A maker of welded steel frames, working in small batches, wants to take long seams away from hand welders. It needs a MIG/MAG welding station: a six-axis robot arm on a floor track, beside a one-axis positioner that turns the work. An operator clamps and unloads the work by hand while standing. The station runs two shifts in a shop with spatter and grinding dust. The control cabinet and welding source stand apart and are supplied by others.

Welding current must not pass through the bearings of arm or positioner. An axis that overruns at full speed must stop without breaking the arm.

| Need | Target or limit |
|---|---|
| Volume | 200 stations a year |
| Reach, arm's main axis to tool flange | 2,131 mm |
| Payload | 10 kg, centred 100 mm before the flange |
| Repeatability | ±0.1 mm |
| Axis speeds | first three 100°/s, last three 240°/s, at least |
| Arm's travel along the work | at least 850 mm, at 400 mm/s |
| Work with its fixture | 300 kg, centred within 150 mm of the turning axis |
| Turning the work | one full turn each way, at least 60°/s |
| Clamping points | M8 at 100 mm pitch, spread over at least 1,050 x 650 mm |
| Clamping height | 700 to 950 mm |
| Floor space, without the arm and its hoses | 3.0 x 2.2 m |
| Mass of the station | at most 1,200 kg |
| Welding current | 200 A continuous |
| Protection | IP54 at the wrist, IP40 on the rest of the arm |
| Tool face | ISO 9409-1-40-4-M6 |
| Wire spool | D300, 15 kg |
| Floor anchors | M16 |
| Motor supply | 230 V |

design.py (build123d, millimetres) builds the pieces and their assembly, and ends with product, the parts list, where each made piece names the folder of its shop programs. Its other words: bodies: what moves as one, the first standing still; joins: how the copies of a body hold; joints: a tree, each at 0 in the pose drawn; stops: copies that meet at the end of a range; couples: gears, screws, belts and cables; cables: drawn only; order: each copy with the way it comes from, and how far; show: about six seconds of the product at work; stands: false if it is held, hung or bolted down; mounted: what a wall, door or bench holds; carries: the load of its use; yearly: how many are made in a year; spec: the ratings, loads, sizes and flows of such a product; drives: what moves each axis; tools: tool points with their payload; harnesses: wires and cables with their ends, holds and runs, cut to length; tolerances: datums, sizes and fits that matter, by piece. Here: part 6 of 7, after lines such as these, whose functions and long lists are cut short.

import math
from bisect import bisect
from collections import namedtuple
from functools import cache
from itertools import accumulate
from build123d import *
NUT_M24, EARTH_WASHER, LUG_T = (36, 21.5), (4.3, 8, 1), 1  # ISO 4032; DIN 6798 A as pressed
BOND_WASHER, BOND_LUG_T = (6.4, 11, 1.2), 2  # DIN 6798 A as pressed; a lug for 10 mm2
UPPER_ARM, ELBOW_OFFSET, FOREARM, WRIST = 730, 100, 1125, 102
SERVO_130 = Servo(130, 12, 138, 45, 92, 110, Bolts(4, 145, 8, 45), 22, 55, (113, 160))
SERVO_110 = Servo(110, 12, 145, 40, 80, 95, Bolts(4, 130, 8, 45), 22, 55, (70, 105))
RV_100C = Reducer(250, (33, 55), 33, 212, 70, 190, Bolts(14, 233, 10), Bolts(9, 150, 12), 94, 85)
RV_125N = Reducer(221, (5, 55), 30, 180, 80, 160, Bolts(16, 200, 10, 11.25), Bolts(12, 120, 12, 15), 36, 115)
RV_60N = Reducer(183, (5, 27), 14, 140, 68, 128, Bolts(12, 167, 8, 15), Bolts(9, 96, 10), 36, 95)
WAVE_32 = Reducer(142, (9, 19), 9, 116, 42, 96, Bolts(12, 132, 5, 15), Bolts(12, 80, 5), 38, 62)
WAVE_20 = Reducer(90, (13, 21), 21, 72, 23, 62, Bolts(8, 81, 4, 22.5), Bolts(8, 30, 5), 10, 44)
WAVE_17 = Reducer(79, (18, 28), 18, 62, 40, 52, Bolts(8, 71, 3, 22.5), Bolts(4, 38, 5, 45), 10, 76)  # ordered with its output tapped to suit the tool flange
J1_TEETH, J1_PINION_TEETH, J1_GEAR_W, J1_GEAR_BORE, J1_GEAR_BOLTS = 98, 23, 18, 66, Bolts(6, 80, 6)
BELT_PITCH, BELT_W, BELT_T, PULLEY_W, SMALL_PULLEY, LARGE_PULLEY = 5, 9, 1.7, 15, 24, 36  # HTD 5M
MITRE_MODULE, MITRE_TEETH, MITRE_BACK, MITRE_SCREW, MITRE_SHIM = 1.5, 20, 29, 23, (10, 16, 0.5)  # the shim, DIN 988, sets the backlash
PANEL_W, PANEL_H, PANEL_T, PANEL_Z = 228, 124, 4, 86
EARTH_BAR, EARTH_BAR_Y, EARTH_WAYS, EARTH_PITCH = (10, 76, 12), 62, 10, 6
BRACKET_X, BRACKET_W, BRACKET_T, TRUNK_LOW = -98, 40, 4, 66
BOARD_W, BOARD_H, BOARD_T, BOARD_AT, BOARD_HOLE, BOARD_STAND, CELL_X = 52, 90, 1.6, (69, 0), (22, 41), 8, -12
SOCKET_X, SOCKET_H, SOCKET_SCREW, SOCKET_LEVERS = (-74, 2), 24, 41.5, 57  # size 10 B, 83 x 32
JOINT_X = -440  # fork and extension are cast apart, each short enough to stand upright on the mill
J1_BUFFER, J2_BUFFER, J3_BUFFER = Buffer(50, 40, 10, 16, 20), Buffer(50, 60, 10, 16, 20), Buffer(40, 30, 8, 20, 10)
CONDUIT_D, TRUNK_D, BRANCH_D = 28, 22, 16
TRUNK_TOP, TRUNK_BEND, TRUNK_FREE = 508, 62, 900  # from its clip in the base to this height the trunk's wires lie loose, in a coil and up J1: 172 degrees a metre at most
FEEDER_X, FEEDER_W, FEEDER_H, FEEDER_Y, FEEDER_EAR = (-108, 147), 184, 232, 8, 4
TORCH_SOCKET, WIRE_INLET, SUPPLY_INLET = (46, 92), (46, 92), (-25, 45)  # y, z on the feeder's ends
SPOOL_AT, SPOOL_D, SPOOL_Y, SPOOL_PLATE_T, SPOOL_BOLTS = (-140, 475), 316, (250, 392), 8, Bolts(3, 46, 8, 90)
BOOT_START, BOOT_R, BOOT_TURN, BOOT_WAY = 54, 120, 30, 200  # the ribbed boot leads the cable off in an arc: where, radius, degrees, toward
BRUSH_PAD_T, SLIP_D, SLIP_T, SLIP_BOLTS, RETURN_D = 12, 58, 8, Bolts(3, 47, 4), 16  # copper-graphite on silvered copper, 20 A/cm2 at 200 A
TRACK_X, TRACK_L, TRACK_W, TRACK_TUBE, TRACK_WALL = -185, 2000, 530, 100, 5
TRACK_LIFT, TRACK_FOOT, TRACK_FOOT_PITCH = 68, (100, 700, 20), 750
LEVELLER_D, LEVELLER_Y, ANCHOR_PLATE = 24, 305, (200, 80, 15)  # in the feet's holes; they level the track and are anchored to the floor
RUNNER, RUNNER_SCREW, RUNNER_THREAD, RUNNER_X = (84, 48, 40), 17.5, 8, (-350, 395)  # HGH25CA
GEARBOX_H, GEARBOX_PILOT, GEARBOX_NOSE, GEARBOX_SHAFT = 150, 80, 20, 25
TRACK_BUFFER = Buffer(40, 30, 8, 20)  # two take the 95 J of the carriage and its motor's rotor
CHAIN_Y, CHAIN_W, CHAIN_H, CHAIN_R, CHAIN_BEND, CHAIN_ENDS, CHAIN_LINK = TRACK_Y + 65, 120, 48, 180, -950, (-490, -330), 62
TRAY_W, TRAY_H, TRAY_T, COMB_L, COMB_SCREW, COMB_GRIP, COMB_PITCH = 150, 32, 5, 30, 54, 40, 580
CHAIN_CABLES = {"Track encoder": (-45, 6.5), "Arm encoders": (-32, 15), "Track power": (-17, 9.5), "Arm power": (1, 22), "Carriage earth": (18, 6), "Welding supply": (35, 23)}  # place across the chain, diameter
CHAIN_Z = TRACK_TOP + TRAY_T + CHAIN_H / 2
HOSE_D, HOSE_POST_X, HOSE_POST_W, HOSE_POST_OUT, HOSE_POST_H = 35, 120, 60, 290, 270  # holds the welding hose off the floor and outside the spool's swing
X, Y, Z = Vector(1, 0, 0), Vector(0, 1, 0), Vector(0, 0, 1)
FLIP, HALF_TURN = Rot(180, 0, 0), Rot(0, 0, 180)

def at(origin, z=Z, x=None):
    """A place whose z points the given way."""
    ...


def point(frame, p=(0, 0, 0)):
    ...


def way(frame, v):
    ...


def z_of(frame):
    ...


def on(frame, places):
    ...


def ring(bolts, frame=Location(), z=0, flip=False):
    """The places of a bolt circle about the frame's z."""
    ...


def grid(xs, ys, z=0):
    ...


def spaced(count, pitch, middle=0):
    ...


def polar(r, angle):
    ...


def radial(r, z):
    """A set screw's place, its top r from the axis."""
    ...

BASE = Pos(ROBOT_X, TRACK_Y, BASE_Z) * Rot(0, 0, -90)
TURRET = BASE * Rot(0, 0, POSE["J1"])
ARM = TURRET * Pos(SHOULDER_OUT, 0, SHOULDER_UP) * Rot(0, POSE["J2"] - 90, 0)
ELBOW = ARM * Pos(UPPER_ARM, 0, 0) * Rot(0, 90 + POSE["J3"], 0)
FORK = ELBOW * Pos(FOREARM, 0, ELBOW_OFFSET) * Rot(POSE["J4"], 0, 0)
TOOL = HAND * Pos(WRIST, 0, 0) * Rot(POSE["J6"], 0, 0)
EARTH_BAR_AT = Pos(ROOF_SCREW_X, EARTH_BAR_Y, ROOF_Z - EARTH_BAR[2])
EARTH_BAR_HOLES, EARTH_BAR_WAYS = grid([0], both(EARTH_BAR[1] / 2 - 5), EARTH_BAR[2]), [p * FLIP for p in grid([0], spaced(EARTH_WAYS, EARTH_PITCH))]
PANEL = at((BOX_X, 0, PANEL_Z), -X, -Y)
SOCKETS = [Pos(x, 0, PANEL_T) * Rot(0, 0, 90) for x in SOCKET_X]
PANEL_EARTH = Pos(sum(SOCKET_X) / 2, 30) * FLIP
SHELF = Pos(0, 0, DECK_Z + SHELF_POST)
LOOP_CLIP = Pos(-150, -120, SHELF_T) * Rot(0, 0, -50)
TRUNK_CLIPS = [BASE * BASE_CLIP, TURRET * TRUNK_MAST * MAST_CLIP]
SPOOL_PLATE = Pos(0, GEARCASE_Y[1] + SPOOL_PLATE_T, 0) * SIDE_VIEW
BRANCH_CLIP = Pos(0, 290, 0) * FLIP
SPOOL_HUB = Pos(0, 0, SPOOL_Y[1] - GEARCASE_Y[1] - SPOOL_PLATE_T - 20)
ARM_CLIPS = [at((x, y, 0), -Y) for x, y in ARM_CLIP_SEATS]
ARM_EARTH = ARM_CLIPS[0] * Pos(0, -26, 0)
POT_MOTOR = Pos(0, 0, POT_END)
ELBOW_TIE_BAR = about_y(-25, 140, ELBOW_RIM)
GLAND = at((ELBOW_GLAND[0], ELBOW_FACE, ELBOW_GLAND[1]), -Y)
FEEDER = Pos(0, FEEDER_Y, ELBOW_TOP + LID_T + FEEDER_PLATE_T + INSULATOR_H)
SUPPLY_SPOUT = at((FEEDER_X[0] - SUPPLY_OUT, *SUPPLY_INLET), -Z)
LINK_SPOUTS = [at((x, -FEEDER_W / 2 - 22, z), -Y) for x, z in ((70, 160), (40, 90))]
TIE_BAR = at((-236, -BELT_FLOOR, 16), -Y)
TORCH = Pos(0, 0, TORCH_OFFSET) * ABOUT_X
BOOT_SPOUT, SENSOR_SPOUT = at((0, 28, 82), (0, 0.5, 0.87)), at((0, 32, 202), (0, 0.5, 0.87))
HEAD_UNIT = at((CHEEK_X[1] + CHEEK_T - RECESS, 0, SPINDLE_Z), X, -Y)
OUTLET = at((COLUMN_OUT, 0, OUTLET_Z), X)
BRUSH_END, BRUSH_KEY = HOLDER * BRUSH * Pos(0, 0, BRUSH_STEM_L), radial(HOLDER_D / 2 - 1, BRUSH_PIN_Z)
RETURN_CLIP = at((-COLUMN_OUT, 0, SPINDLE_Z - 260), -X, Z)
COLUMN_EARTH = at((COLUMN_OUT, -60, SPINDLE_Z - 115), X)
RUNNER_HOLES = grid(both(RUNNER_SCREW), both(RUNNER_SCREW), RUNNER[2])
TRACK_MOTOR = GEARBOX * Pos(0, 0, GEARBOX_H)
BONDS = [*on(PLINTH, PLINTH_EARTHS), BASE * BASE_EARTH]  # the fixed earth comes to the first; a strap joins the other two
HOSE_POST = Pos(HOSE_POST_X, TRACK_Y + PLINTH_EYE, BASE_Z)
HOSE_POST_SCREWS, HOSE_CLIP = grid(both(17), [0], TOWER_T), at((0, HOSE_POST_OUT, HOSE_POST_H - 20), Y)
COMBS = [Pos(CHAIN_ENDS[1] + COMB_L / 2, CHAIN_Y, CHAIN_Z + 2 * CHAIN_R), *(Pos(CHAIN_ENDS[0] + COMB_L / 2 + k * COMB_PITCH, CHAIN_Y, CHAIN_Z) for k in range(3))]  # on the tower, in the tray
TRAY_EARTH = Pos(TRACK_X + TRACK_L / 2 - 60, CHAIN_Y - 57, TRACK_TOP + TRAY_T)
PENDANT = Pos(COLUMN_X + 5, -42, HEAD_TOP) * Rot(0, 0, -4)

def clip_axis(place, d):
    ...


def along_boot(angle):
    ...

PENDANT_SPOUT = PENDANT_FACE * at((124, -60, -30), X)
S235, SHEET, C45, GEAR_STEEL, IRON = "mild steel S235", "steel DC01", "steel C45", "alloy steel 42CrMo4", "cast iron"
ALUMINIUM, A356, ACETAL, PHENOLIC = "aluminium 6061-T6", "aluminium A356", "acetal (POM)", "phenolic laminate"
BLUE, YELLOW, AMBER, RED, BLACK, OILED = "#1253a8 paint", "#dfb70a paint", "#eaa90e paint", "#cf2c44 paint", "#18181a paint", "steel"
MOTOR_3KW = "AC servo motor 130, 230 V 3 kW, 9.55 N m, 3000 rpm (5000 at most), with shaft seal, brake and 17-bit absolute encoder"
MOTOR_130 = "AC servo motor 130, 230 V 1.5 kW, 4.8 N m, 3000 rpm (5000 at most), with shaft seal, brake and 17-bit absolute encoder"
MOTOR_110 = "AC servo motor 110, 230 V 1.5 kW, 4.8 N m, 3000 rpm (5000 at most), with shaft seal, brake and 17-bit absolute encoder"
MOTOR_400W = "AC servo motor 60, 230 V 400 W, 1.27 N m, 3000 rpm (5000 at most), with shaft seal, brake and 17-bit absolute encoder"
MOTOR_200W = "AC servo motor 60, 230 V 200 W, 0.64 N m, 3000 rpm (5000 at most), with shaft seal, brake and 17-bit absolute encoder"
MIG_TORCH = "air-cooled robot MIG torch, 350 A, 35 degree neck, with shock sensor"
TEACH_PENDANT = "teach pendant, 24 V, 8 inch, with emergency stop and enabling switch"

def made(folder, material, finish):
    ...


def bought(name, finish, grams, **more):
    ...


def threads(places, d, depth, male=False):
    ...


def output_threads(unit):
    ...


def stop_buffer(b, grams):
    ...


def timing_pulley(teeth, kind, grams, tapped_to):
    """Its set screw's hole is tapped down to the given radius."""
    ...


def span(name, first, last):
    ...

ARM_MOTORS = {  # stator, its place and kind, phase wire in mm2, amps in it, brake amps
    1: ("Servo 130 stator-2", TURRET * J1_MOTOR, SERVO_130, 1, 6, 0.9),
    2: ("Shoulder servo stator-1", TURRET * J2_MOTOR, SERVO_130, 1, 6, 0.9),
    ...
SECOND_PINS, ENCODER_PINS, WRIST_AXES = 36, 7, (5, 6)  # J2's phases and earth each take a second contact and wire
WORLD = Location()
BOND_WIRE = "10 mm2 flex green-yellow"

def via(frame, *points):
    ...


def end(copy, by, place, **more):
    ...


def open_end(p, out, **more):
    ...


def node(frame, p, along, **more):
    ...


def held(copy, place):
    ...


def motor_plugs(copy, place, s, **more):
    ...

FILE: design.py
def insert(copy, socket):
    """The 42 crimp contacts behind a panel socket, and its earth terminal."""
    back = BASE * PANEL * socket * Pos(0, 0, -12) * FLIP
    return end(copy, "ferrule", back, pins={str(k): p.position for k, p in enumerate(on(back, grid(spaced(7, 6.5), spaced(6, 4.6))), 1)} | {"PE": point(back, (26, 0, 0))})


def wrist_plugs(side, other):
    """One half of each plug pair behind the service cover."""
    pairs = (("wrist power", "Micro-Fit 2x6", 136), ("wrist signal", "Micro-Fit 2x7", 120))
    return {name: {"by": kind, "at": point(ELBOW, (-84, 6, z)), "out": way(ELBOW, Y * side), "row": way(ELBOW, X), "mates": f"{other}.{name}", "body": "elbow"} for name, kind, z in pairs}


def power_cores(axis, mm2, amps, brake, first=0):
    cores = [("U", f"brown {mm2} mm2", amps), ("V", f"black {mm2} mm2", amps), ("W", f"grey {mm2} mm2", amps), ("PE", f"green-yellow {mm2} mm2", 0),
             ("BRAKE+", "red 0.25 mm2", brake), ("BRAKE-", "blue 0.25 mm2", brake)]
    return [[net if net == "PE" else f"{axis} {net}", str(first + k), str(k), colour, load] for k, (net, colour, load) in enumerate(cores, 1)]


def encoder_cores(axis, mm2, first=0, cell=None):
    """Supply of so many mm2, data, battery and the screen's drain. cell: the nets of the battery board, if it feeds this one."""
    nets = [*(f"{axis} {net}" for net in ("5V", "0V", "SD+", "SD-")), *(cell or (f"{axis} BAT+", f"{axis} BAT-")), f"{axis} SCREEN"]
    cores = [(f"brown {mm2} mm2", 0.15), (f"white {mm2} mm2", 0.15), ("green", 0.02), ("yellow", 0.02), ("pink", 0.01), ("grey", 0.01), ("black", 0)]
    return [[net, str(first + k), str(k), *core] for k, (net, core) in enumerate(zip(nets, cores), 1)]


def arm_encoder_cores(k, mm2):
    return encoder_cores(f"J{k}", mm2, ENCODER_PINS * (k - 1), (f"BAT{k}", "GND"))


def arm_cores(k):
    cores = power_cores(f"J{k}", *ARM_MOTORS[k][3:], 6 * k - 6)
    return cores + power_cores("J2", *ARM_MOTORS[k][3:], SECOND_PINS)[:4] if k == 2 else cores


def wrist_cores(k):
    """Power and encoder cores of a wrist motor, from the pins of the plug pairs."""
    n = WRIST_AXES.index(k)
    return power_cores(f"J{k}", *ARM_MOTORS[k][3:], 6 * n), encoder_cores(f"J{k}", 0.25, ENCODER_PINS * n, (f"BAT{k}", "GND"))


def encoder_cable(a, b, cores):
    return {"kind": "7x0.14 screened robot cable", "d": 5.2, "from": a, "to": b, "cores": cores}


def bond_lug(k, out):
    return end(f"Bond screw-{k}", "ring M6", BONDS[k - 1] * Pos(0, 0, BOND_WASHER[2]), out=out, row=Z)


def earth_lug(copy, place, out):
    return end(copy, "ring M4", place * Pos(0, 0, EARTH_WASHER[2]), out=out, row=z_of(place))


def straight(cores):
    return [[net, pin, pin, colour, load] for net, pin, _, colour, load in cores]


def lead(name, a, b, run, kind, d, cores=None, holds=None, **more):
    """One cable from end a to end b."""
    cable = {"kind": kind, "d": d, "from": "a", "to": "b", **({"cores": cores} if cores else {}), **more}
    return {"name": name, "ends": {"a": a, "b": b}, "holds": holds or {}, "runs": run if isinstance(run, tuple) else [["a", *run, "b"]], "cables": [cable]}


def arm_harness():
    ends = {"power": insert("Power socket-1", SOCKETS[0]), "signal": insert("Signal socket-1", SOCKETS[1]), "cell": {"board": "Battery board-1", "ref": "J1"},
            "earth": earth_lug("Earth screw-3", BASE * PANEL * PANEL_EARTH, -Z), "arm earth": earth_lug("Arm earth screw-1", ARM * ARM_EARTH, way(ARM, -Z))}
    ends["bar"] = end("Earth bar-1", "ferrule", BASE * EARTH_BAR_AT * FLIP, pins={str(k): p.position for k, p in enumerate(on(BASE * EARTH_BAR_AT, EARTH_BAR_WAYS), 1)})
    ends |= wrist_plugs(-1, "Wrist")
    bar = (f"bar.{k}" for k in range(EARTH_WAYS, 0, -1))
    wires, cables = [["PE", next(bar), to, f"{mm2} mm2 green-yellow PTFE", 0] for to, mm2 in (("power.PE", 2.5), ("earth.1", 1), ("arm earth.1", 1))], []
    for k, (copy, place, s, *_) in ARM_MOTORS.items():
        motor, encoder, power, cores = f"m{k}", f"e{k}", arm_cores(k), arm_encoder_cores(k, 0.25)
        if k in WRIST_AXES:
            motor, encoder = "wrist power", "wrist signal"
            for core, onward in zip(power + cores, sum(wrist_cores(k), [])):
                core[2] = onward[1]
        else:
            ends[motor], ends[encoder] = motor_plugs(copy, place, s, keyed="a label with the axis", **({"exit": way(TURRET, -Y)} if k == 1 else {}))
        wires += [[net, next(bar) if net == "PE" else f"power.{a}", f"{motor}.{b}", f"{colour} PTFE", load] for net, a, b, colour, load in power]
        cables.append(encoder_cable("signal", encoder, cores))
        for pin, (net, contact, _, colour, load) in enumerate(cores[4:6], 2 * k - 1):  # crimped with its core into one 0.37 mm2 contact
            wires.append([net, f"cell.{pin}", f"signal.{contact}", f"AWG26 PTFE {colour}", load])
    holds = {
        "base": node(BASE, (-118, 42, TRUNK_LOW - 8), (0.35, -1, 0.2)),
        "trunk": held("Trunk clip-1", clip_axis(TRUNK_CLIPS[0], TRUNK_D)),
        "bush": held("Cable bush-1", TURRET * Pos(0, 0, TRUNK_TOP)),
        "mast": held("Trunk clip-2", clip_axis(TRUNK_CLIPS[1], TRUNK_D)),
        "turret": node(TURRET, (-100, 0, TRUNK_TOP + TRUNK_BEND), -X),
        "branch": held("Branch clip-1", clip_axis(TURRET * SPOOL_PLATE * BRANCH_CLIP, BRANCH_D)),
        "J2": node(TURRET, (95, 200, 288), X),
        "loop": held("Conduit clip-1", clip_axis(TURRET * SHELF * LOOP_CLIP, CONDUIT_D)),
        "low": held("Conduit clip-2", clip_axis(ARM * ARM_CLIPS[0], CONDUIT_D)),
        "high": held("Conduit clip-3", clip_axis(ARM * ARM_CLIPS[1], CONDUIT_D)),
        "gland": held("Conduit gland-2", ELBOW * GLAND * Pos(0, 0, 12)),
        "J3": node(ELBOW, (-84, 52, 56), (0.2, 0.9, -0.3)),
        "J4": node(ELBOW, (-52, 26, 168), (0.6, 0.8, 0.1)),
        "wrist": node(ELBOW, (-52, -52, 144), (-0.5, 0.8, -0.2)),
    }
    runs = [  # outside the castings and the trunk's guard every wire lies in a conduit or a closed sleeve
        *({"via": [start, length, "base"], "cover": "braid"} for start, length in (("power", 165), ("signal", 200), ("cell", 250))), ["earth", 230, "base"], ["bar", 95, "base"],
        {"via": ["base", 44, "trunk"], "cover": "braid"},
        ["trunk", TRUNK_FREE, *via(BASE, (-80, -72, 52), (10, -102, 34), (88, -52, 22), (78, 16, 18), (24, 10, 28), (0, 0, 80), (0, 0, 300)), "bush"],
        {"via": ["bush", 100, "mast", 38, "turret"], "cover": "sleeve"},
        {"via": ["turret", 595, *via(TURRET, (-175, 8, 535), (-205, 55, 425), (-185, 130, 335), (-150, 200, 294), (-90, 208, 288)), "branch", 98, "J2"], "cover": "conduit 12"},
        {"via": ["turret", 287, *via(TURRET, (-175, -8, 545), (-205, -45, 470)), "loop"], "cover": "conduit 21"},
        {"via": ["loop", 565, *via(TURRET, (-70, -205, 420), (60, -245, 385), (165, -240, 440), (150, -218, 530)), "low"], "cover": "conduit 21"},
        {"via": ["low", 555, *via(ARM, (135, -217, 0), (185, -196, 0), (240, -180, 0), (400, -180, 0), (510, -176, 0), (560, -186, 0), (605, -203, 0)), "high"], "cover": "conduit 21"},
        {"via": ["high", 490, *via(TURRET, (-165, -240, 1100), (-160, -305, 1150), (-205, -240, 1240), (-225, -160, 1278)), "gland"], "cover": "conduit 21"},
        {"via": ["gland", 205, *via(ELBOW, (-46, -58, 142), (-56, -34, 100), (-78, 0, 66)), "J3"], "cover": "braid"},
        {"via": ["gland", 132, *via(ELBOW, (-48, -58, 152), (-60, -10, 164)), "J4"], "cover": "braid"},
        {"via": ["gland", 47, "wrist"], "cover": "braid"}, ["wrist", 65, "wrist power"], ["wrist", 69, "wrist signal"],
        *({"via": run, "cover": "sleeve"} for run in (["turret", 165, "m1"], ["turret", 130, "e1"], ["J2", 120, "m2"], ["J2", 130, "e2"], ["low", 130, point(ARM, (135, -225, -45)), "arm earth"])),
        ["J3", 46, "m3"], ["J3", 66, "e3"], ["J4", 105, "m4"], ["J4", 100, "e4"],
    ]
    return {"name": "Arm", "after": "Long clip screw-2", "ends": ends, "holds": holds, "runs": runs, "wires": wires, "cables": cables}


def wrist_harness():
    ends, wires, cables = wrist_plugs(1, "Arm"), [], []
    for k in WRIST_AXES:
        ends[f"m{k}"], ends[f"e{k}"] = motor_plugs(*ARM_MOTORS[k][:3], keyed="a label with the axis")
        power, cores = wrist_cores(k)
        wires += [[net, f"wrist power.{a}", f"m{k}.{b}", f"{colour} PTFE", load] for net, a, b, colour, load in power]
        cables.append(encoder_cable("wrist signal", f"e{k}", cores))
    holds = {"tie": node(ELBOW * ELBOW_TIE_BAR, (0, 9.6, -69), X, tie="Elbow tie bar-1"), "fork": node(FORK * TIE_BAR, (0, 8.6, -50), X, tie="Tie bar-1")}
    runs = [
        ["wrist power", 85, "tie"], ["wrist signal", 84, "tie"],
        {"via": ["tie", 1010, *via(ELBOW, (30, 32, 116), (90, 0, ELBOW_OFFSET), (190, 0, ELBOW_OFFSET)), *via(FORK, (-600, 0, -10), (JOINT_X, 0, 0)), "fork"], "cover": "braid"},
        ["fork", 180, *via(FORK, (-200, -22, 37), (-145, -40, 39)), "m5"],  # long enough to plug each motor outside its window
        ["fork", 168, *via(FORK, (-200, -18, 37), (-150, -30, 39)), "e5"],
        *(["fork", 165, *via(FORK, (-220, 12, 20), (-222, 40, -12), (-202, 30, -38)), plug] for plug in ("m6", "e6")),
    ]
    return {"name": "Wrist", "after": "Long clip screw-2", "ends": ends, "holds": holds, "runs": runs, "wires": wires, "cables": cables}


def chain_way(name):
    """From the open end over the track's end, along the tray and through the energy chain: that end, the holds and the runs."""
    y = CHAIN_CABLES[name][0]
    across, edge = Pos(0, CHAIN_Y + y, 0), TRACK_X + TRACK_L / 2
    holds = {key: node(comb, (0, y, 0), -X, by=copy) for key, comb, copy in zip(("moving", "fixed", "middle", "outlet"), COMBS, ("Chain end-2", "Chain end-1", "Cable comb-1", "Cable comb-2"))}
    bend = [(CHAIN_BEND + x, 0, CHAIN_Z + CHAIN_R + z) for x, z in (polar(CHAIN_R, a) for a in range(270, 89, -45))]
    length = round(sum(CHAIN_ENDS) + COMB_L - 2 * CHAIN_BEND + math.pi * CHAIN_R)
    runs = [{"via": ["a", 372, *via(across, (edge + 70, 0, 160), (edge, 0, CHAIN_Z)), "outlet", COMB_PITCH + 1, "middle", COMB_PITCH + 1, "fixed"]},
            {"via": ["fixed", length, *via(across, *bend), "moving"], "chain": True}]
    return open_end(point(across, (edge + 95, 0, 12)), Z), holds, runs


def chain_lead(name, plug, kind, cores, last):
    cabinet, holds, runs = chain_way(name)
    return lead(name, cabinet, plug, (*runs, ["moving", *last, "b"]), kind, CHAIN_CABLES[name][1], cores, holds)


def carriage_earth():
    cabinet, holds, runs = chain_way("Carriage earth")
    return {"name": "Carriage earth", "ends": {"a": cabinet, "b": bond_lug(1, -X)}, "holds": holds, "runs": [*runs, ["moving", 460, (-220, 1048, 565), (-110, 1085, 440), (-20, 1105, 380), "b"]],
            "wires": [["PE", "a.1", "b.1", BOND_WIRE, 0]]}

def welding_supply():
    """Current, gas and the feeder's control ride in the chain, and rise in one conduit from the carriage's post."""
    source, holds, runs = chain_way("Welding supply")
    runs.append({"via": ["moving", 715, (-170, 1110, 585), (-95, 1330, 605), (0, 1465, 620), "post"]})
    bight = [(330, 1495, 605), (510, 1495, 470), (500, 1480, 240), (350, 1450, 160), (248, 1410, 400), (245, 1370, 900), (245, 1330, 1350), (248, 1295, 1700)]
    control = numbered(("FEED+", "white", 3), ("FEED-", "black", 3), ("GAS+", "grey", 0.5), ("GAS-", "pink", 0.5), *SENSOR_CORES)
    return {"name": "Welding supply", "ends": {"a": source, "b": end("Wire feeder-1", "mould", ELBOW * FEEDER * SUPPLY_SPOUT)},
            "holds": holds | {"post": held("Hose clip-1", clip_axis(HOSE_POST * HOSE_CLIP, HOSE_D))},
            "runs": [*(run | {"cover": "sleeve"} for run in runs), {"via": ["post", 2660, *bight, "b"], "cover": "conduit 26"}],
            "wires": [["WELD", "a.7", "b.7", "70 mm2 silicone black", 200]],
            "cables": [{"kind": "6x1 robot cable", "d": 8.5, "from": "a", "to": "b", "cores": control}, {"kind": "PU hose 6x4", "d": 6, "from": "a", "to": "b"}]}


def numbered(*cores):
    return [[net, str(k), str(k), colour, amps] for k, (net, colour, amps) in enumerate(cores, 1)]


TRACK_PLUGS = motor_plugs("Servo 130 stator-1", TRACK_MOTOR, SERVO_130, exit=-X)
HEAD_PLUGS = motor_plugs("Servo 110 stator-1", HEAD_UNIT * POT_MOTOR, SERVO_110)
HOODS = [end(copy, "heavy-duty 42", BASE * PANEL * socket * Pos(0, 0, SOCKET_H), amps=10, keyed="coding pins") for copy, socket in zip(("Power socket-1", "Signal socket-1"), SOCKETS)]
FEEDER_BACK, FEEDER_FRONT = (ELBOW * FEEDER * at((x, 0, 0), X) for x in FEEDER_X)
BOOT_END = TOOL * TORCH * along_boot(BOOT_TURN)
SENSOR_CORES = [("SHOCK 1", "brown", 0.05), ("SHOCK 2", "blue", 0.05)]

HARNESSES = [
    arm_harness(),
    wrist_harness(),
    chain_lead("Arm power", HOODS[0], "34x1 screened chain cable",
               straight(core for k in ARM_MOTORS for core in arm_cores(k) if core[0] != "PE") + [["PE", "PE", "PE", "green-yellow 2.5 mm2", 0]],
               [955, (-130, 1075, 550), (20, 1280, 480), (200, 1415, 456), (335, 1360, 456)]),
    chain_lead("Arm encoders", HOODS[1], "30x0.25 screened chain cable",
               straight(core for k in ARM_MOTORS for core in arm_encoder_cores(k, 0.5) if core[0].startswith("J")),
               [855, (-100, 1040, 570), (50, 1250, 490), (185, 1365, 456), (268, 1330, 456)]),
    chain_lead("Track power", TRACK_PLUGS[0], "6x1 screened chain cable", power_cores("Track", 1, 6, 0.9), [165]),
    chain_lead("Track encoder", TRACK_PLUGS[1], "7x0.25 screened chain cable", encoder_cores("Track", 0.25), [150]),
    welding_supply(),
    carriage_earth(),
    {"name": "Base earth", "ends": {"a": bond_lug(2, Y), "b": bond_lug(3, (-0.6, -0.8, 0))}, "runs": [["a", 160, "b"]], "wires": [["PE", "a.1", "b.1", BOND_WIRE, 0]]},
    {"name": "Track earth", "ends": {"lug": earth_lug("Earth screw-2", TRAY_EARTH, X), "cabinet": open_end((TRACK_X + TRACK_L / 2 + 50, TRAY_EARTH.position.Y, 12), Z)},
     "runs": [["lug", 245, point(TRAY_EARTH, (95, 0, -15)), "cabinet"]], "wires": [["PE", "cabinet.1", "lug.1", "4 mm2 green-yellow", 0]]},
    {"name": "Positioner", "after": "Earth screw-1",
     "ends": {"cabinet": open_end((1075, 330, 15), -Y), "motor": HEAD_PLUGS[0], "encoder": HEAD_PLUGS[1], "earth": earth_lug("Earth screw-1", COLUMN_EARTH, Z)},
     "holds": {"gland": held("Conduit gland-1", OUTLET * Pos(0, 0, 12)), "split": node(WORLD, (900, -60, 700), Z)},
     "runs": [{"via": ["cabinet", 520, (1072, 150, 16), (1062, 30, 70), (1035, 2, 160), "gland"], "cover": "conduit 21"},
              {"via": ["gland", 615, (860, -5, 225), (850, -30, 400), "split"], "cover": "ties"}, ["split", 125, "motor"], ["split", 130, "encoder"],
              ["split", 165, (925, -62, 778), (942, -62, 790), (952, -60, 775), "earth"]],
     "cables": [{"kind": "6x1 screened cable", "d": 9, "from": "cabinet", "to": "motor", "cores": power_cores("Positioner", 1, 6, 0.7)},
                {"kind": "7x0.25 screened cable", "d": 6.4, "from": "cabinet", "to": "encoder", "cores": encoder_cores("Positioner", 0.25, 6)}],
     "wires": [["PE", "cabinet.14", "earth.1", "2.5 mm2 green-yellow", 0]]},
    lead("Pendant", end("Pendant case-1", "mould", PENDANT * PENDANT_SPOUT), open_end((1030, 480, 5), -Y),
         [1270, (1040, -90, 965), (1078, -62, 870), (1072, 25, 600), (1040, 190, 300), (1028, 360, 40)], "10x0.25 screened cable orange", 8,
         numbered(("24V", "red", 0.6), ("0V", "blue", 0.6), ("DATA+", "green", 0.02), ("DATA-", "yellow", 0.02), ("STOP 1 OUT", "white", 0.05), ("STOP 1 IN", "brown", 0.05),
                  ("STOP 2 OUT", "grey", 0.05), ("STOP 2 IN", "pink", 0.05), ("ENABLE 1", "black", 0.05), ("ENABLE 2", "violet", 0.05))),
    {"name": "Work return", "ends": {"lug": end("Lug screw-1", "ring M8", BRUSH_END, out=-Z, row=-X), "source": open_end((-1040, 480, 8), -Y)},
     "holds": {"clip": held("Return clip-1", clip_axis(RETURN_CLIP, RETURN_D))},
     "runs": [["lug", 260, "clip", 830, (-975, 130, 260), (-1030, 360, 40), "source"]], "wires": [["WORK", "lug.1", "source.1", "70 mm2 silicone black", 200]]},
    lead("Sensor link", *(end("Wire feeder-1", "mould", ELBOW * FEEDER * spout) for spout in LINK_SPOUTS), [175, *via(ELBOW * FEEDER, (60, -173, 165))], "2x0.25 cable", 5, numbered(*SENSOR_CORES)),
    lead("Sensor lead", end("Torch boot-1", "mould", TOOL * TORCH * BOOT_SPOUT), end("Torch body-1", "mould", TOOL * TORCH * SENSOR_SPOUT),
         [195, *via(TOOL * TORCH, (0, 52, 140), (0, 68, 200), (0, 52, 222))], "2x0.25 robot cable", 5, numbered(*SENSOR_CORES)),
]
# The two liners that the welding wire is pushed through. The first is the bought torch's own cable, which carries current, gas and the sensor's pair as well;
# while it is fitted, the controller keeps J6 within half a turn and the torch's boot off the forearm. Its cores are not wired one by one
# The second runs from the spool case to the feeder; its bow behind the arm pays out as J2 leans forward.
CABLES = [
    {"d": 32, "finish": "black rubber", "through": [
        ["elbow", point(FEEDER_FRONT, (*TORCH_SOCKET, 34)), z_of(FEEDER_FRONT)], ["elbow", point(FORK, (-701, 7, 181)), way(FORK, (0.74, -0.32, -0.59))],
        ["forearm", point(FORK, (-491, -92, -61)), way(FORK, (0.72, -0.28, -0.63))], ["forearm", point(FORK, (-310, -143, -146)), way(FORK, (1, -0.1, 0))],
        ["forearm", point(FORK, (-18, -148, -49)), way(FORK, (0.92, 0.08, 0.38))], ["flange", point(FORK, (73, -104, -19)), way(FORK, (0.7, 0.7, 0.15))],
        ["flange", point(BOOT_END), z_of(BOOT_END)]]},
    {"d": 8, "finish": "black plastic", "through": [
        ["turret", point(TURRET, (-252, 290, 587)), way(TURRET, (-0.95, 0, 0.3))], ["turret", point(TURRET, (-890, 245, 650)), way(TURRET, (-0.55, -0.6, 0.6))],
        ["upper arm", point(TURRET, (-1110, 0, 980)), way(TURRET, (0.15, -0.2, 0.95))], ["elbow", point(FEEDER_BACK, (*WIRE_INLET, -18)), z_of(FEEDER_BACK)]]},
]


product = {
    "name": "Welding robot on a floor track, with a one-axis positioner",
    "yearly": 200,
    "pieces": {
        "Bed side tube": made("bed_side_tube", S235, BLUE),
        "Bed cross tube": made("bed_cross_tube", S235, BLUE),
        "Bed end tube": made("bed_end_tube", S235, BLUE),
        "Bed foot": made("bed_foot", S235, BLUE),
        "Column pad": made("column_pad", S235, BLUE),
        "Deck": made("deck", S235, BLUE),
        "Shim pack": bought("slotted machine shims, solid brass, 50 x 50, slot 13, a pack of 2 mm", "brass", 35, material="brass C360"),
        "Column sole": made("column_sole", S235, BLUE),
        "Column cap": made("column_cap", S235, BLUE),
        "Tail column": made("tail_column", S235, BLUE),
        "Bearing boss": made("bearing_boss", S235, BLUE),
        "Head column": made("head_column", S235, BLUE),
        "Head boss": made("head_boss", S235, BLUE),
        "Washer M12": {"bought": "ISO7089 M12"},
        "Column screw": {"bought": "ISO4762 M12x35"},
        "Motor pot": made("motor_pot", ALUMINIUM, RED),
        "Small grease plug": {"bought": "ISO4026 M6x6"},
        "Head reducer case": bought("cycloidal reducer RV-60N, 161:1", "steel", 3738),
        "Head reducer output": bought("cycloidal reducer RV-60N, 161:1", "steel", 4628, threads=output_threads(RV_60N)),
        "Head reducer input": bought("cycloidal reducer RV-60N, 161:1", "steel", 534),
        "Pot O-ring": {"bought": "ORING 137x2", "material": "rubber NBR"},
        "Head case screw": {"bought": "ISO4762 M8x40"},
        "Motor O-ring 95": {"bought": "ORING 95x2", "material": "rubber NBR"},
        "Servo 110 stator": bought(MOTOR_110, BLACK, 4080),
        "Servo 110 rotor": bought(MOTOR_110, "steel", 1632),
        "Servo 110 brake": bought(MOTOR_110, "zinc steel", 952),
        "Servo 110 encoder": bought(MOTOR_110, "green plastic", 136),
        "Motor screw": {"bought": "ISO4762 M8x25"},
        "Ledge": made("ledge", S235, BLUE),
        "Ledge insulation": made("ledge_insulation", PHENOLIC, "#4a2c1a plastic"),
        "Cheek insulation": made("cheek_insulation", PHENOLIC, "#4a2c1a plastic"),
        "Tail insulation": made("tail_insulation", PHENOLIC, "#4a2c1a plastic"),
        "Frame bush": bought("collared insulating bush for M12, glass-fabric epoxy, 14.4 x 20", "black plastic", 3),
        "Bearing bush": bought("collared insulating bush for M16, glass-fabric epoxy, 18.4 x 50", "black plastic", 7),
        "Bearing washer": bought("shim ring DIN 988 17 x 24 x 1.5", "steel", 2.7),
        "Head cheek": made("head_cheek", S235, BLUE),
        "Cheek screw": {"bought": "ISO4762 M10x25"},
        "Tail bearing housing": bought("flange bearing UCFC212", BLUE, 3900),
        "Tail bearing insert": bought("flange bearing UCFC212", BLUE, 1000, threads=threads([radial(39, 61)], 8, 9)),
        "Bearing screw": {"bought": "ISO4762 M16x80"},
        "Tail cheek": made("tail_cheek", S235, BLUE),
        "Tail shaft": made("tail_shaft", "structural steel S355", BLUE),
        "Slip disc": made("slip_disc", "copper", "silver"),
        "Slip disc screw": {"bought": "ISO4762 M4x16"},
        "Bearing set screw": {"bought": "ISO4026 M8x10"},
        "Frame side tube": made("frame_side_tube", S235, YELLOW),
        "Frame end tube": made("frame_end_tube", S235, YELLOW),
        "Frame pad": made("frame_pad", S235, YELLOW),
        "Side strip": made("side_strip", S235, OILED),
        "End strip": made("end_strip", S235, OILED),
        "Frame screw": {"bought": "ISO4762 M12x35"},
        "Head frame screw": {"bought": "ISO4762 M12x40"},
        "Brush holder": made("brush_holder", PHENOLIC, "#4a2c1a plastic"),
        "Brush spring": made("brush_spring", "spring steel", "steel"),
        "Brush carrier": made("brush_carrier", "brass C360", "brass"),
        "Return brush": bought("copper-graphite brush, 90 % copper, 35.5 x 12, tinned back", "copper", 70, material="copper"),
        "Brush pin": {"bought": "ISO2338 4x16"},
        "Holder washer": {"bought": "ISO7089 M6"},
        "Holder screw": {"bought": "ISO4762 M6x20"},
        "Lug screw": {"bought": "ISO4762 M8x16"},
        "Return clip": bought(f"cushioned P-clip {RETURN_D} mm", "black plastic", 15),
        "Return clip screw": {"bought": "ISO4762 M5x10"},
        "Conduit gland": bought("conduit gland M32 x 1.5 for NW21", "black plastic", 30, threads=threads([Location()], 32, 8, True)),
        "Earth washer": bought("serrated lock washer DIN 6798 A 4.3", "zinc steel", 0.2),
        "Earth screw": {"bought": "ISO4762 M4x6"},
        "Motor hood": made("motor_hood", SHEET, AMBER),
        "Hood screw": {"bought": "ISO4762 M6x10"},
        "Track side tube": made("track_side_tube", S235, BLUE),
        "Track cross tube": made("track_cross_tube", S235, BLUE),
        "Track end tube": made("track_end_tube", S235, BLUE),
        "Track foot": made("track_foot", S235, BLUE),
        "Levelling foot": bought("levelling foot M24, its spindle turning in an anchor plate 200 x 80", BLUE, 2250,
                                 threads=threads([Pos(0, 0, TRACK_LIFT + TRACK_FOOT[2])], LEVELLER_D, 50, True)),
        "Lock nut": {"bought": "ISO4032 M24"},
        "Seat sole": made("seat_sole", S235, BLUE),
        "Rail seat": made("rail_seat", S235, BLUE),
        "Seat grout": bought("steel-filled epoxy grout for machine ways, poured in place", "dark grey plastic", 260),
        "Seat jack screw": {"bought": "ISO4026 M6x12"},
        "Seat screw": {"bought": "ISO4762 M6x16"},
        "End stop": made("end_stop", S235, BLUE),
        "Guard post": made("guard_post", S235, BLUE),
        "Chain tray": made("chain_tray", S235, BLUE),
        "Rail": bought("linear guide HGR25 x 1900 with two HGH25CA blocks", "steel", 6100),
        "Runner": bought("linear guide HGR25 x 1900 with two HGH25CA blocks", "steel", 510, threads=threads(RUNNER_HOLES, 6, RUNNER_THREAD)),
        "Rail screw": {"bought": "ISO4762 M6x25"},
        "Rack": bought("hardened rack, module 2, 24 x 24", "blackened steel", 4700),
        "Rack screw": {"bought": "ISO4762 M6x25"},
        "Buffer": stop_buffer(TRACK_BUFFER, 65),
        "Cable comb": bought("cable clamp, six ways", "black plastic", 160),
        "Comb screw": {"bought": "ISO4762 M5x45"},
        "Carriage plate": made("carriage_plate", S235, BLUE),
        "Carriage beam": made("carriage_beam", S235, BLUE),
        "Short beam": made("short_beam", S235, BLUE),
        "Plinth": made("plinth", S235, OILED),
        "Base pin": bought("locating pin DIN 6321 B 16 x 22", "steel", 39),
        "Base diamond pin": bought("locating pin DIN 6321 C 16 x 22", "steel", 29),
        "Bond washer": bought("serrated lock washer DIN 6798 A 6.4", "zinc steel", 0.4),
        "Bond screw": {"bought": "ISO4762 M6x16"},
        "Drive slide": made("drive_slide", S235, "blackened steel"),
        "Slide washer": {"bought": "ISO7089 M12"},
        "Slide screw": {"bought": "ISO4762 M12x30"},
        "Mesh block": made("mesh_block", S235, "blackened steel"),
        "Block screw": {"bought": "ISO4762 M6x35"},
        "Draw screw": {"bought": "ISO4762 M6x30"},
        "Mesh jack screw": {"bought": "ISO4026 M6x20"},
        "Hose post": made("hose_post", S235, BLACK),
        "Hose post screw": {"bought": "ISO4762 M8x25"},
        "Hose clip": bought(f"cushioned P-clip {HOSE_D} mm", "black plastic", 20),
        "Hose clip screw": {"bought": "ISO4762 M5x10"},
        "Gearbox case": bought("planetary gearbox 120, 20:1", "#7a1c28 paint", 7100, threads=threads([*ring(SERVO_130.bolts, z=GEARBOX_H), *ring(SERVO_130.bolts, flip=True)], 8, 18)),
        "Gearbox output": bought("planetary gearbox 120, 20:1", "steel", 1100),
        "Gearbox input": bought("planetary gearbox 120, 20:1", "steel", 500),
        "Gearbox screw": {"bought": "ISO4762 M8x25"},
        "Track pinion": made("track_pinion", GEAR_STEEL, "blackened steel"),
        "Pinion set screw": {"bought": "ISO4026 M6x6"},
        "Runner washer": {"bought": "ISO7089 M6"},
        "Runner screw": {"bought": "ISO4762 M6x25"},
        "Servo 130 stator": bought(MOTOR_130, BLACK, 4920),
        "Servo 130 rotor": bought(MOTOR_130, "steel", 1968),
        "Servo 130 brake": bought(MOTOR_130, "zinc steel", 1148),
        "Servo 130 encoder": bought(MOTOR_130, "green plastic", 164),
        "Chain tower": made("chain_tower", S235, AMBER),
        "Tower gusset": made("tower_gusset", S235, AMBER),
        "Tower screw": {"bought": "ISO4762 M8x20"},
        "Chain lower run": bought("energy chain 38 x 104, R180, with its end clamps", "black plastic", 700, material="PA6"),
        "Energy chain": bought("energy chain 38 x 104, R180, with its end clamps", "black plastic", 1800, material="PA6"),
        "Chain end": bought("energy chain 38 x 104, R180, with its end clamps", "black plastic", 140),
        "Guard": made("guard", S235, AMBER),
        "Guard screw": {"bought": "ISO4762 M5x12"},
        "Turret": made("turret", IRON, RED),
        "Lip seal": bought("shaft seal 55 x 70 x 8", "black rubber", 20, material="rubber NBR"),
        "J1 reducer case": bought("hollow cycloidal reducer RV-100C, 36.75:1", "steel", 8190),
        "J1 reducer output": bought("hollow cycloidal reducer RV-100C, 36.75:1", "steel", 10140, threads=output_threads(RV_100C)),
        "J1 reducer input": bought("hollow cycloidal reducer RV-100C, 36.75:1", "steel", 1170, threads=threads(ring(J1_GEAR_BOLTS, z=RV_100C.in_end), 6, 15)),
        "J1 O-ring": {"bought": "ORING 209x2", "material": "rubber NBR"},
        "J1 gear": made("j1_gear", GEAR_STEEL, "steel"),
        "Gear screw": {"bought": "ISO4762 M6x30"},
        "J1 case screw": {"bought": "ISO4762 M10x35"},
        "Stop dog": made("stop_dog", C45, BLACK),
        "Dog screw": {"bought": "ISO4762 M12x50"},
        "J1 buffer": stop_buffer(J1_BUFFER, 90),
        "Base": made("base", IRON, BLACK),
        "Stop wedge": made("stop_wedge", C45, BLACK),
        "Wedge screw": {"bought": "ISO4762 M12x50"},
        "J1 cable tube": made("j1_cable_tube", C45, "steel"),
        "Cable funnel": made("cable_funnel", ACETAL, "white plastic"),
        "Drain plug": {"bought": "ISO4026 M10x10"},
        "Trunk bracket": made("trunk_bracket", S235, "zinc steel"),
        "Bracket screw": {"bought": "ISO4762 M6x20"},
        "Earth bar": bought("brass earth bar, ten ways for 0.5 to 4 mm2", "brass", 75, threads=threads(EARTH_BAR_HOLES, 5, EARTH_BAR[2])),
        "Earth bar screw": {"bought": "ISO4762 M5x25"},
        "Cable bush": bought("split rubber cable bush 48", "black rubber", 25, material="rubber NBR"),
        "J1 output screw": {"bought": "ISO4762 M12x50"},
        "Base screw": {"bought": "ISO4762 M16x45"},
        "Motor O-ring 110": {"bought": "ORING 110x2", "material": "rubber NBR"},
        "J1 pinion": made("j1_pinion", GEAR_STEEL, "steel"),
        "Pinion quill": made("pinion_quill", ALUMINIUM, "aluminium"),
        "Pinion bearing inner ring": bought("ball bearing 6908 C3, 40 x 62 x 12", "steel", 40),
        "Pinion bearing outer ring": bought("ball bearing 6908 C3, 40 x 62 x 12", "steel", 72),
        "J2 reducer case": bought("cycloidal reducer RV-125N, 121:1", "#d9c9a0 paint", 5838),
        "J2 reducer output": bought("cycloidal reducer RV-125N, 121:1", "steel", 7228, threads=output_threads(RV_125N)),
        "J2 reducer input": bought("cycloidal reducer RV-125N, 121:1", "steel", 834),
        "J2 O-ring": {"bought": "ORING 177x2", "material": "rubber NBR"},
        "J2 case screw": {"bought": "ISO4762 M10x45"},
        "Post stud": {"bought": "ISO4026 M10x30"},
        "Shoulder stop post": made("shoulder_stop_post", C45, "blackened steel"),
        "J2 buffer": stop_buffer(J2_BUFFER, 100),
        "Upper arm": made("upper_arm", A356, RED),
        "J3 buffer": stop_buffer(J3_BUFFER, 55),
        "Hub plug": {"bought": "ISO4026 M10x10"},
        "J2 output washer": {"bought": "ISO7089 M12"},
        "J2 output screw": {"bought": "ISO4762 M12x50"},
        "Grease plug": {"bought": "ISO4026 M8x8"},
        "Shoulder servo stator": bought(MOTOR_3KW, BLACK, 6300),
        "Shoulder servo rotor": bought(MOTOR_3KW, "steel", 2520),
        "Shoulder servo brake": bought(MOTOR_3KW, "zinc steel", 1470),
        "Shoulder servo encoder": bought(MOTOR_3KW, "green plastic", 210),
        "Elbow housing": made("elbow_housing", A356, RED),
        "J4 reducer case": bought("strain wave reducer 32, hollow shaft, 50:1", "steel", 1302),
        "J4 reducer output": bought("strain wave reducer 32, hollow shaft, 50:1", "steel", 1612, threads=output_threads(WAVE_32)),
        "J4 reducer input": bought("strain wave reducer 32, hollow shaft, 50:1", "steel", 186),
        "J4 pulley": timing_pulley(LARGE_PULLEY, "no flanges, bore 38", 60, 21),
        "Hub set screw": {"bought": "ISO4026 M4x6"},
        "J4 case screw": {"bought": "ISO4762 M5x20"},
        "Elbow lid": made("elbow_lid", ALUMINIUM, BLACK),
        "J4 hanger": made("j4_hanger", S235, "zinc steel"),
        "Guide pin": {"bought": "ISO2338 5x30"},
        "Lid screw": {"bought": "ISO4762 M6x30"},
        "Jack screw": {"bought": "ISO4026 M6x20"},
        "J4 servo stator": bought(MOTOR_400W, BLACK, 1020),
        "J4 servo rotor": bought(MOTOR_400W, "steel", 408),
        "J4 servo brake": bought(MOTOR_400W, "zinc steel", 238),
        "J4 servo encoder": bought(MOTOR_400W, "green plastic", 34),
        "Small motor screw": {"bought": "ISO4762 M4x12"},
        "Motor pulley": timing_pulley(SMALL_PULLEY, "bore 14", 38, 9),
        "J4 belt": bought("timing belt HTD 300-5M-9", "black rubber", 11, material="rubber CR"),
        "Hanger screw": {"bought": "ISO4762 M4x30"},
        "J3 reducer case": bought("cycloidal reducer RV-60N, 121:1", RED, 3738),
        "J3 reducer output": bought("cycloidal reducer RV-60N, 121:1", "steel", 4628, threads=output_threads(RV_60N)),
        "J3 reducer input": bought("cycloidal reducer RV-60N, 121:1", "steel", 534),
        "J3 case screw": {"bought": "ISO4762 M8x35"},
        "Elbow tie bar": {"bought": "ISO2338 8x80"},
        "Elbow stop post": made("elbow_stop_post", C45, RED),
        "Post screw": {"bought": "ISO4762 M12x50"},
        "J3 output washer": {"bought": "ISO7089 M10"},
        "J3 output screw": {"bought": "ISO4762 M10x35"},
        "J4 ring": made("j4_ring", ALUMINIUM, BLACK),
        "J4 cable tube": made("j4_cable_tube", ACETAL, "white plastic"),
        "Dowel": {"bought": "ISO2338 6x24"},
        "J4 output screw": {"bought": "ISO4762 M5x25"},
        "Forearm extension": made("forearm_extension", A356, RED),
        "Forearm": made("forearm", A356, RED),
        "Joint screw": {"bought": "ISO4762 M6x30"},
        "Root screw": {"bought": "ISO4762 M6x30"},
        "Wrist housing": made("wrist_housing", A356, RED),
        "Wrist O-ring": {"bought": "ORING 40x1.5", "material": "rubber NBR"},
        "J5 reducer case": bought("flat strain wave reducer 20, input shaft, 80:1", "steel", 294),
        "J5 reducer output": bought("flat strain wave reducer 20, input shaft, 80:1", "steel", 364, threads=output_threads(WAVE_20)),
        "J5 reducer input": bought("flat strain wave reducer 20, input shaft, 80:1", "steel", 25),
        "J5 case screw": {"bought": "ISO4762 M4x16"},
        "J5 output screw": {"bought": "ISO4762 M5x25"},
        "Trunnion": made("trunnion", C45, "blackened steel"),
        "Far bearing inner ring": bought("ball bearing 6812-2RS C3, 60 x 78 x 10", "steel", 40),
        "Far bearing outer ring": bought("ball bearing 6812-2RS C3, 60 x 78 x 10", "steel", 65),
        "Cross seal": bought("shaft seal 10 x 19 x 7", "black rubber", 3, material="rubber NBR"),
        "Cross bearing outer ring": bought("ball bearing 6900-2RS, 10 x 22 x 6", "steel", 6),
        "Cross bearing inner ring": bought("ball bearing 6900-2RS, 10 x 22 x 6", "steel", 3),
        "Cross shaft": made("cross_shaft", GEAR_STEEL, "steel"),
        "Key": bought("parallel key DIN 6885 A 3 x 3 x 10", "steel", 0.7),
        "Mitre shim": bought("shim ring DIN 988 10 x 16 x 0.5", "steel", 0.5),
        "Mitre gear": bought("hardened mitre gear, module 1.5, 20 teeth, bore 10 with keyway", "blackened steel", 40, threads=threads([radial(10.5, MITRE_SCREW)], 4, 4)),
        "Trunnion screw": {"bought": "ISO4762 M4x25"},
        "Wrist pulley": timing_pulley(SMALL_PULLEY, "no flanges, bore 10 with keyway", 36, 8.5),
        "Nose O-ring": {"bought": "ORING 62x1", "material": "rubber NBR"},
        "J6 reducer case": bought("strain wave reducer 17, input shaft, 50:1", "blackened steel", 286),
        "J6 reducer output": bought("strain wave reducer 17, input shaft, 50:1", "steel", 354, threads=output_threads(WAVE_17)),
        "J6 reducer input": bought("strain wave reducer 17, input shaft, 50:1", "steel", 41),
        "J6 case screw": {"bought": "ISO4762 M3x16"},
        "Tool flange": made("tool_flange", C45, "blackened steel"),
        "Flange screw": {"bought": "ISO4762 M5x16"},
        "Flange dowel": {"bought": "ISO2338 6x12"},
        "Tie bar": {"bought": "ISO2338 6x60"},
        "Fork plug": {"bought": "ISO4026 M6x6"},
        "Shelf post": made("shelf_post", ALUMINIUM, "aluminium"),
        "Cable shelf": made("cable_shelf", S235, BLACK),
        "Trunk mast": made("trunk_mast", S235, BLACK),
        "Trunk guard": made("trunk_guard", S235, BLACK),
        "Shelf screw": {"bought": "ISO4762 M6x65"},
        "Spool plate": made("spool_plate", S235, BLACK),
        "Spool holder": bought("spool case with braked hub and a 15 kg D300 wire spool", "black plastic", 1400, threads=threads([*ring(SPOOL_BOLTS, flip=True), SPOOL_HUB], 8, 20)),
        "Wire spool": bought("spool case with braked hub and a 15 kg D300 wire spool", "copper", 15700),
        "Spool lid": bought("spool case with braked hub and a 15 kg D300 wire spool", "black plastic", 550),
        "Spool screw": {"bought": "ISO4762 M8x25"},
        "Spool plate screw": {"bought": "ISO4762 M8x20"},
        "Trunk clip": bought(f"cushioned P-clip {TRUNK_D} mm", "black plastic", 15),
        "Clip screw": {"bought": "ISO4762 M5x8"},
        "Conduit clip": bought(f"cushioned P-clip {CONDUIT_D} mm", "black plastic", 15),
        "Branch clip": bought(f"cushioned P-clip {BRANCH_D} mm", "black plastic", 15),
        "Long clip screw": {"bought": "ISO4762 M5x12"},
        "Arm earth screw": {"bought": "ISO4762 M4x10"},
        "Motor plate": made("motor_plate", S235, "zinc steel"),
        "Wrist servo stator": bought(MOTOR_200W, BLACK, 750),
        "Wrist servo rotor": bought(MOTOR_200W, "steel", 300),
        "Wrist servo brake": bought(MOTOR_200W, "zinc steel", 175),
        "Wrist servo encoder": bought(MOTOR_200W, "green plastic", 25),
        "Plate screw": {"bought": "ISO4762 M4x12"},
        "J5 belt": bought("timing belt HTD 350-5M-9", "black rubber", 13, material="rubber CR"),
        "J6 belt": bought("timing belt HTD 490-5M-9", "black rubber", 18, material="rubber CR"),
        "Socket panel": made("socket_panel", S235, BLACK),
        "Power socket": bought("heavy-duty panel socket, size 10 B, 42 pins and a leading earth contact, 250 V 10 A", "grey paint", 160),
        "Signal socket": bought("heavy-duty panel socket, size 10 B, 42 pins, coded for signals", "grey paint", 160),
        "Socket screw": {"bought": "ISO4762 M4x8"},
        "Board post": bought("hexagon spacer M3 x 8, male and female", "brass", 2, threads=threads([Location()], 3, PANEL_T, True) + threads([Pos(0, 0, BOARD_STAND)], 3, 6)),
        "Battery board": made("battery_board", "FR4", "green plastic"),
        "Board screw": {"bought": "ISO4762 M3x6"},
        "Panel screw": {"bought": "ISO4762 M5x12"},
        "Battery cover": made("battery_cover", S235, BLACK),
        "Battery cover screw": {"bought": "ISO4762 M4x8"},
        "Shoulder cap": made("shoulder_cap", "aluminium 5052-H32", RED),
        "Hub cap screw": {"bought": "ISO4762 M4x10"},
        "Elbow cap": made("elbow_cap", "aluminium 5052-H32", RED),
        "Elbow cover": made("elbow_cover", "PA12", "black plastic"),
        "Elbow cover screw": {"bought": "ISO4762 M4x16"},
        "Service cover": made("service_cover", "aluminium 5052-H32", RED),
        "Service cover screw": {"bought": "ISO4762 M5x10"},
        "Wrist cover": made("wrist_cover", "PA12", "#2c2e31 plastic"),
        "Wrist cover screw": {"bought": "ISO4762 M3x16"},
        "Feeder plate": made("feeder_plate", ALUMINIUM, "dark grey paint"),
        "Feeder plate screw": {"bought": "ISO4762 M6x25"},
        "Insulator": made("insulator", ACETAL, "black plastic"),
        "Wire feeder": bought("robot wire feeder, four rolls, 24 V 80 W, with gas valve, in an insulating case", "#232326 paint", 6500),
        "Feeder screw": {"bought": "ISO4762 M6x30"},
        "Insulating disc": made("insulating_disc", PHENOLIC, "black plastic"),
        "Short screw bush": bought("collared insulating bush for M6, glass-fabric epoxy, 8 x 12", "black plastic", 1),
        "Long screw bush": bought("collared insulating bush for M6, glass-fabric epoxy, 8 x 36", "black plastic", 2),
        "Torch washer": {"bought": "ISO7089 M6"},
        "Torch adapter": made("torch_adapter", ALUMINIUM, "aluminium"),
        "Adapter screw": {"bought": "ISO4762 M6x30"},
        "Torch dowel": {"bought": "ISO2338 5x16"},
        "Torch arm": made("torch_arm", ALUMINIUM, "aluminium"),
        "Torch arm screw": {"bought": "ISO4762 M6x55"},
        "Torch saddle": made("torch_saddle", ALUMINIUM, "aluminium"),
        "Saddle screw": {"bought": "ISO4762 M5x25"},
        "Torch body": bought(MIG_TORCH, "aluminium", 380),
        "Torch boot": bought(MIG_TORCH, "black plastic", 140),
        "Torch cable nut": bought(MIG_TORCH, "brass", 80),
        "Torch lock nut": bought(MIG_TORCH, "brass", 80),
        "Torch neck nut": bought(MIG_TORCH, "brass", 90),
        "Torch neck": bought(MIG_TORCH, "black plastic", 210),
        "Torch nozzle": bought(MIG_TORCH, "#77736c paint", 70),
        "Torch cap": made("torch_cap", ALUMINIUM, "aluminium"),
        "Clamp screw": {"bought": "ISO4762 M5x25"},
        "Pendant case": bought(TEACH_PENDANT, "black plastic", 1100),
        "Pendant bezel": bought(TEACH_PENDANT, "#d8453c plastic", 60),
        "Pendant screen": bought(TEACH_PENDANT, "#9a9cae plastic", 200),
        "Stop button": bought(TEACH_PENDANT, "#d8453c plastic", 40),
        "Work clamp": bought("welding work clamp, 300 A", "blackened steel", 520),
    },
    "bodies": {
        "ground": [
            *span("Bed side tube", 1, 2), *span("Bed cross tube", 1, 3), *span("Bed end tube", 1, 2), *span("Bed foot", 1, 4), *span("Column pad", 1, 2), "Deck-1",
            *span("Column sole", 1, 2), *span("Column cap", 1, 2), "Tail column-1", "Bearing boss-1", "Head column-1", "Head boss-1", *span("Washer M12", 1, 12),
            *span("Column screw", 1, 12), "Motor pot-1", *span("Small grease plug", 1, 2), "Head reducer case-1", "Pot O-ring-1", *span("Head case screw", 1, 12),
            "Motor O-ring 95-1", "Servo 110 stator-1", "Servo 110 brake-1", "Servo 110 encoder-1", *span("Motor screw", 1, 4), "Tail bearing housing-1",
            *span("Bearing screw", 1, 4), "Tail insulation-1", *span("Bearing bush", 1, 4), *span("Bearing washer", 1, 4), "Brush holder-1", "Brush spring-1", "Brush carrier-1", "Return brush-1", "Brush pin-1", *span("Holder washer", 1, 3), *span("Holder screw", 1, 3),
            "Lug screw-1", "Return clip-1", "Return clip screw-1", "Conduit gland-1", "Earth washer-1", "Earth screw-1", "Motor hood-1", *span("Hood screw", 1, 4), *span("Track side tube", 1, 2),
            "Track cross tube-1", *span("Track end tube", 1, 2), *span("Track foot", 1, 3), *span("Levelling foot", 1, 6), *span("Lock nut", 1, 6), *span("Rail seat", 1, 4), *span("End stop", 1, 4),
            *span("Guard post", 1, 8), "Chain tray-1", *span("Rail", 1, 2), *span("Rail screw", 1, 56), *span("Rail screw", 57, 64), "Rack-1", *span("Rack screw", 1, 10),
            *span("Buffer", 1, 2), *span("Buffer", 3, 4), *span("Cable comb", 1, 2), *span("Comb screw", 1, 4), "Earth washer-2", "Earth screw-2", "Chain lower run-1",
            "Chain end-1", *span("Comb screw", 7, 8), *span("Guard", 1, 2), *span("Guard screw", 1, 8), *span("Guard screw", 9, 16), "Pendant case-1", "Pendant bezel-1",
            "Pendant screen-1", "Stop button-1", "Work clamp-1", *span("Shim pack", 1, 12), *span("Seat sole", 1, 2), *span("Seat grout", 1, 4), *span("Seat jack screw", 1, 24),
            *span("Seat screw", 1, 40),
        ],
        "frame": [
            "Head reducer output-1", *span("Ledge", 1, 2), "Head cheek-1", *span("Cheek screw", 1, 9), "Tail bearing insert-1", "Tail cheek-1", "Tail shaft-1",
            "Bearing set screw-1", *span("Frame side tube", 1, 2), *span("Frame end tube", 1, 2), *span("Frame pad", 1, 2), *span("Side strip", 1, 2),
            *span("End strip", 1, 2), *span("Washer M12", 13, 16), *span("Frame screw", 1, 2), *span("Head frame screw", 1, 2),
            *span("Frame bush", 1, 2), "Ledge insulation-1", "Cheek insulation-1", "Slip disc-1", *span("Slip disc screw", 1, 3), *span("Shim pack", 13, 16),
        ],
        "positioner rotor": ["Head reducer input-1", "Servo 110 rotor-1"],
        "carriage": [
            *span("Runner", 1, 4), "Carriage plate-1", *span("Carriage beam", 1, 2), "Short beam-1", "Plinth-1", "Hose post-1", *span("Hose post screw", 1, 2),
            "Hose clip-1", "Hose clip screw-1", "Gearbox case-1", *span("Gearbox screw", 1, 4), *span("Runner washer", 1, 16),
            *span("Runner screw", 1, 16), "Servo 130 stator-1", "Servo 130 brake-1", "Servo 130 encoder-1", *span("Motor screw", 5, 8), "Chain tower-1", "Tower gusset-1",
            *span("Tower screw", 1, 2), "Energy chain-1", "Chain end-2", *span("Comb screw", 5, 6), "J1 reducer output-1", "Base-1", "J1 cable tube-1", "Cable funnel-1",
            "Stop wedge-1", *span("Wedge screw", 1, 2), *span("J1 output screw", 1, 9), *span("Base screw", 1, 4), "Socket panel-1", "Power socket-1", "Signal socket-1",
            *span("Socket screw", 1, 8), "Earth washer-4", "Earth screw-3", *span("Board post", 1, 4), "Battery board-1", *span("Board screw", 1, 4),
            *span("Panel screw", 1, 4), "Battery cover-1", *span("Battery cover screw", 1, 2),
            "Base pin-1", "Base diamond pin-1", *span("Bond washer", 1, 3), *span("Bond screw", 1, 3), "Drive slide-1", *span("Slide washer", 1, 4), *span("Slide screw", 1, 4),
            "Mesh block-1", *span("Block screw", 1, 2), "Draw screw-1", *span("Mesh jack screw", 1, 2), "Drain plug-1", "Trunk bracket-1", *span("Bracket screw", 1, 2),
            "Trunk clip-1", "Clip screw-1", "Earth bar-1", *span("Earth bar screw", 1, 2),
        ],
        "track pinion": ["Gearbox output-1", "Track pinion-1", "Pinion set screw-1"],
        "track rotor": ["Gearbox input-1", "Servo 130 rotor-1"],
        "turret": [
            "Turret-1", "Lip seal-1", "J1 reducer case-1", "J1 O-ring-1", *span("J1 case screw", 1, 14), "Stop dog-1", *span("Dog screw", 1, 2),
            *span("J1 buffer", 1, 2), "Pinion quill-1", "Pinion bearing outer ring-1", "Motor O-ring 110-1",
            "Servo 130 stator-2", "Servo 130 brake-2", "Servo 130 encoder-2", *span("Motor screw", 9, 12), "J2 reducer case-1", "J2 O-ring-1",
            *span("J2 case screw", 1, 16), "Post stud-1", "Shoulder stop post-1", *span("J2 buffer", 1, 2), *span("Grease plug", 1, 2), "Motor O-ring 110-2", "Shoulder servo stator-1",
            "Shoulder servo brake-1", "Shoulder servo encoder-1", *span("Motor screw", 13, 16), *span("Grease plug", 3, 4), *span("Shelf post", 1, 2), "Cable shelf-1",
            *span("Shelf screw", 1, 2), "Spool plate-1", "Spool holder-1", "Wire spool-1", "Spool lid-1", *span("Spool screw", 1, 3), "Spool screw-4",
            *span("Spool plate screw", 1, 4), "Trunk mast-1", "Trunk guard-1", "Cable bush-1", "Trunk clip-2", "Conduit clip-1", "Branch clip-1", *span("Clip screw", 2, 4),
        ],
        "J1 gear": ["J1 reducer input-1", "J1 gear-1", *span("Gear screw", 1, 6)],
        "J1 rotor": ["Servo 130 rotor-2", "J1 pinion-1", "Pinion bearing inner ring-1", "Pinion set screw-2"],
        "upper arm": [
            "J2 reducer output-1", "Upper arm-1", *span("J3 buffer", 1, 2), *span("Hub plug", 1, 4), *span("J2 output washer", 1, 12), *span("J2 output screw", 1, 12),
            *span("J3 output washer", 1, 9), "Earth washer-3", "Arm earth screw-1",
            "J3 reducer output-1", *span("J3 output screw", 1, 9), "Conduit clip-2", "Long clip screw-1", "Conduit clip-3", "Long clip screw-2", "Shoulder cap-1",
            *span("Hub cap screw", 1, 3), "Elbow cap-1", *span("Hub cap screw", 4, 6),
        ],
        "J2 rotor": ["J2 reducer input-1", "Shoulder servo rotor-1"],

        "elbow": [
            "Elbow housing-1", "J4 reducer case-1", *span("J4 case screw", 1, 12), "Elbow lid-1", "J4 hanger-1", *span("Guide pin", 1, 2), *span("Jack screw", 1, 2), "J4 servo stator-1",
            "J4 servo brake-1", "J4 servo encoder-1", *span("Small motor screw", 1, 4), "J4 belt-1", *span("Hanger screw", 1, 2), "Motor pot-2",
            *span("Small grease plug", 3, 4), "J3 reducer case-1", "Pot O-ring-2", *span("J3 case screw", 1, 12), "Elbow tie bar-1", *span("Elbow stop post", 1, 2), *span("Post screw", 1, 2),
            "Conduit gland-2", "Motor O-ring 95-2", "Servo 110 stator-2", "Servo 110 brake-2", "Servo 110 encoder-2", *span("Motor screw", 17, 20), "Elbow cover-1",
            *span("Elbow cover screw", 1, 5), "Feeder plate-1", *span("Lid screw", 1, 4), *span("Feeder plate screw", 1, 4), *span("Insulator", 1, 4), "Wire feeder-1", *span("Feeder screw", 1, 4),
            "Service cover-1", *span("Service cover screw", 1, 6),
        ],
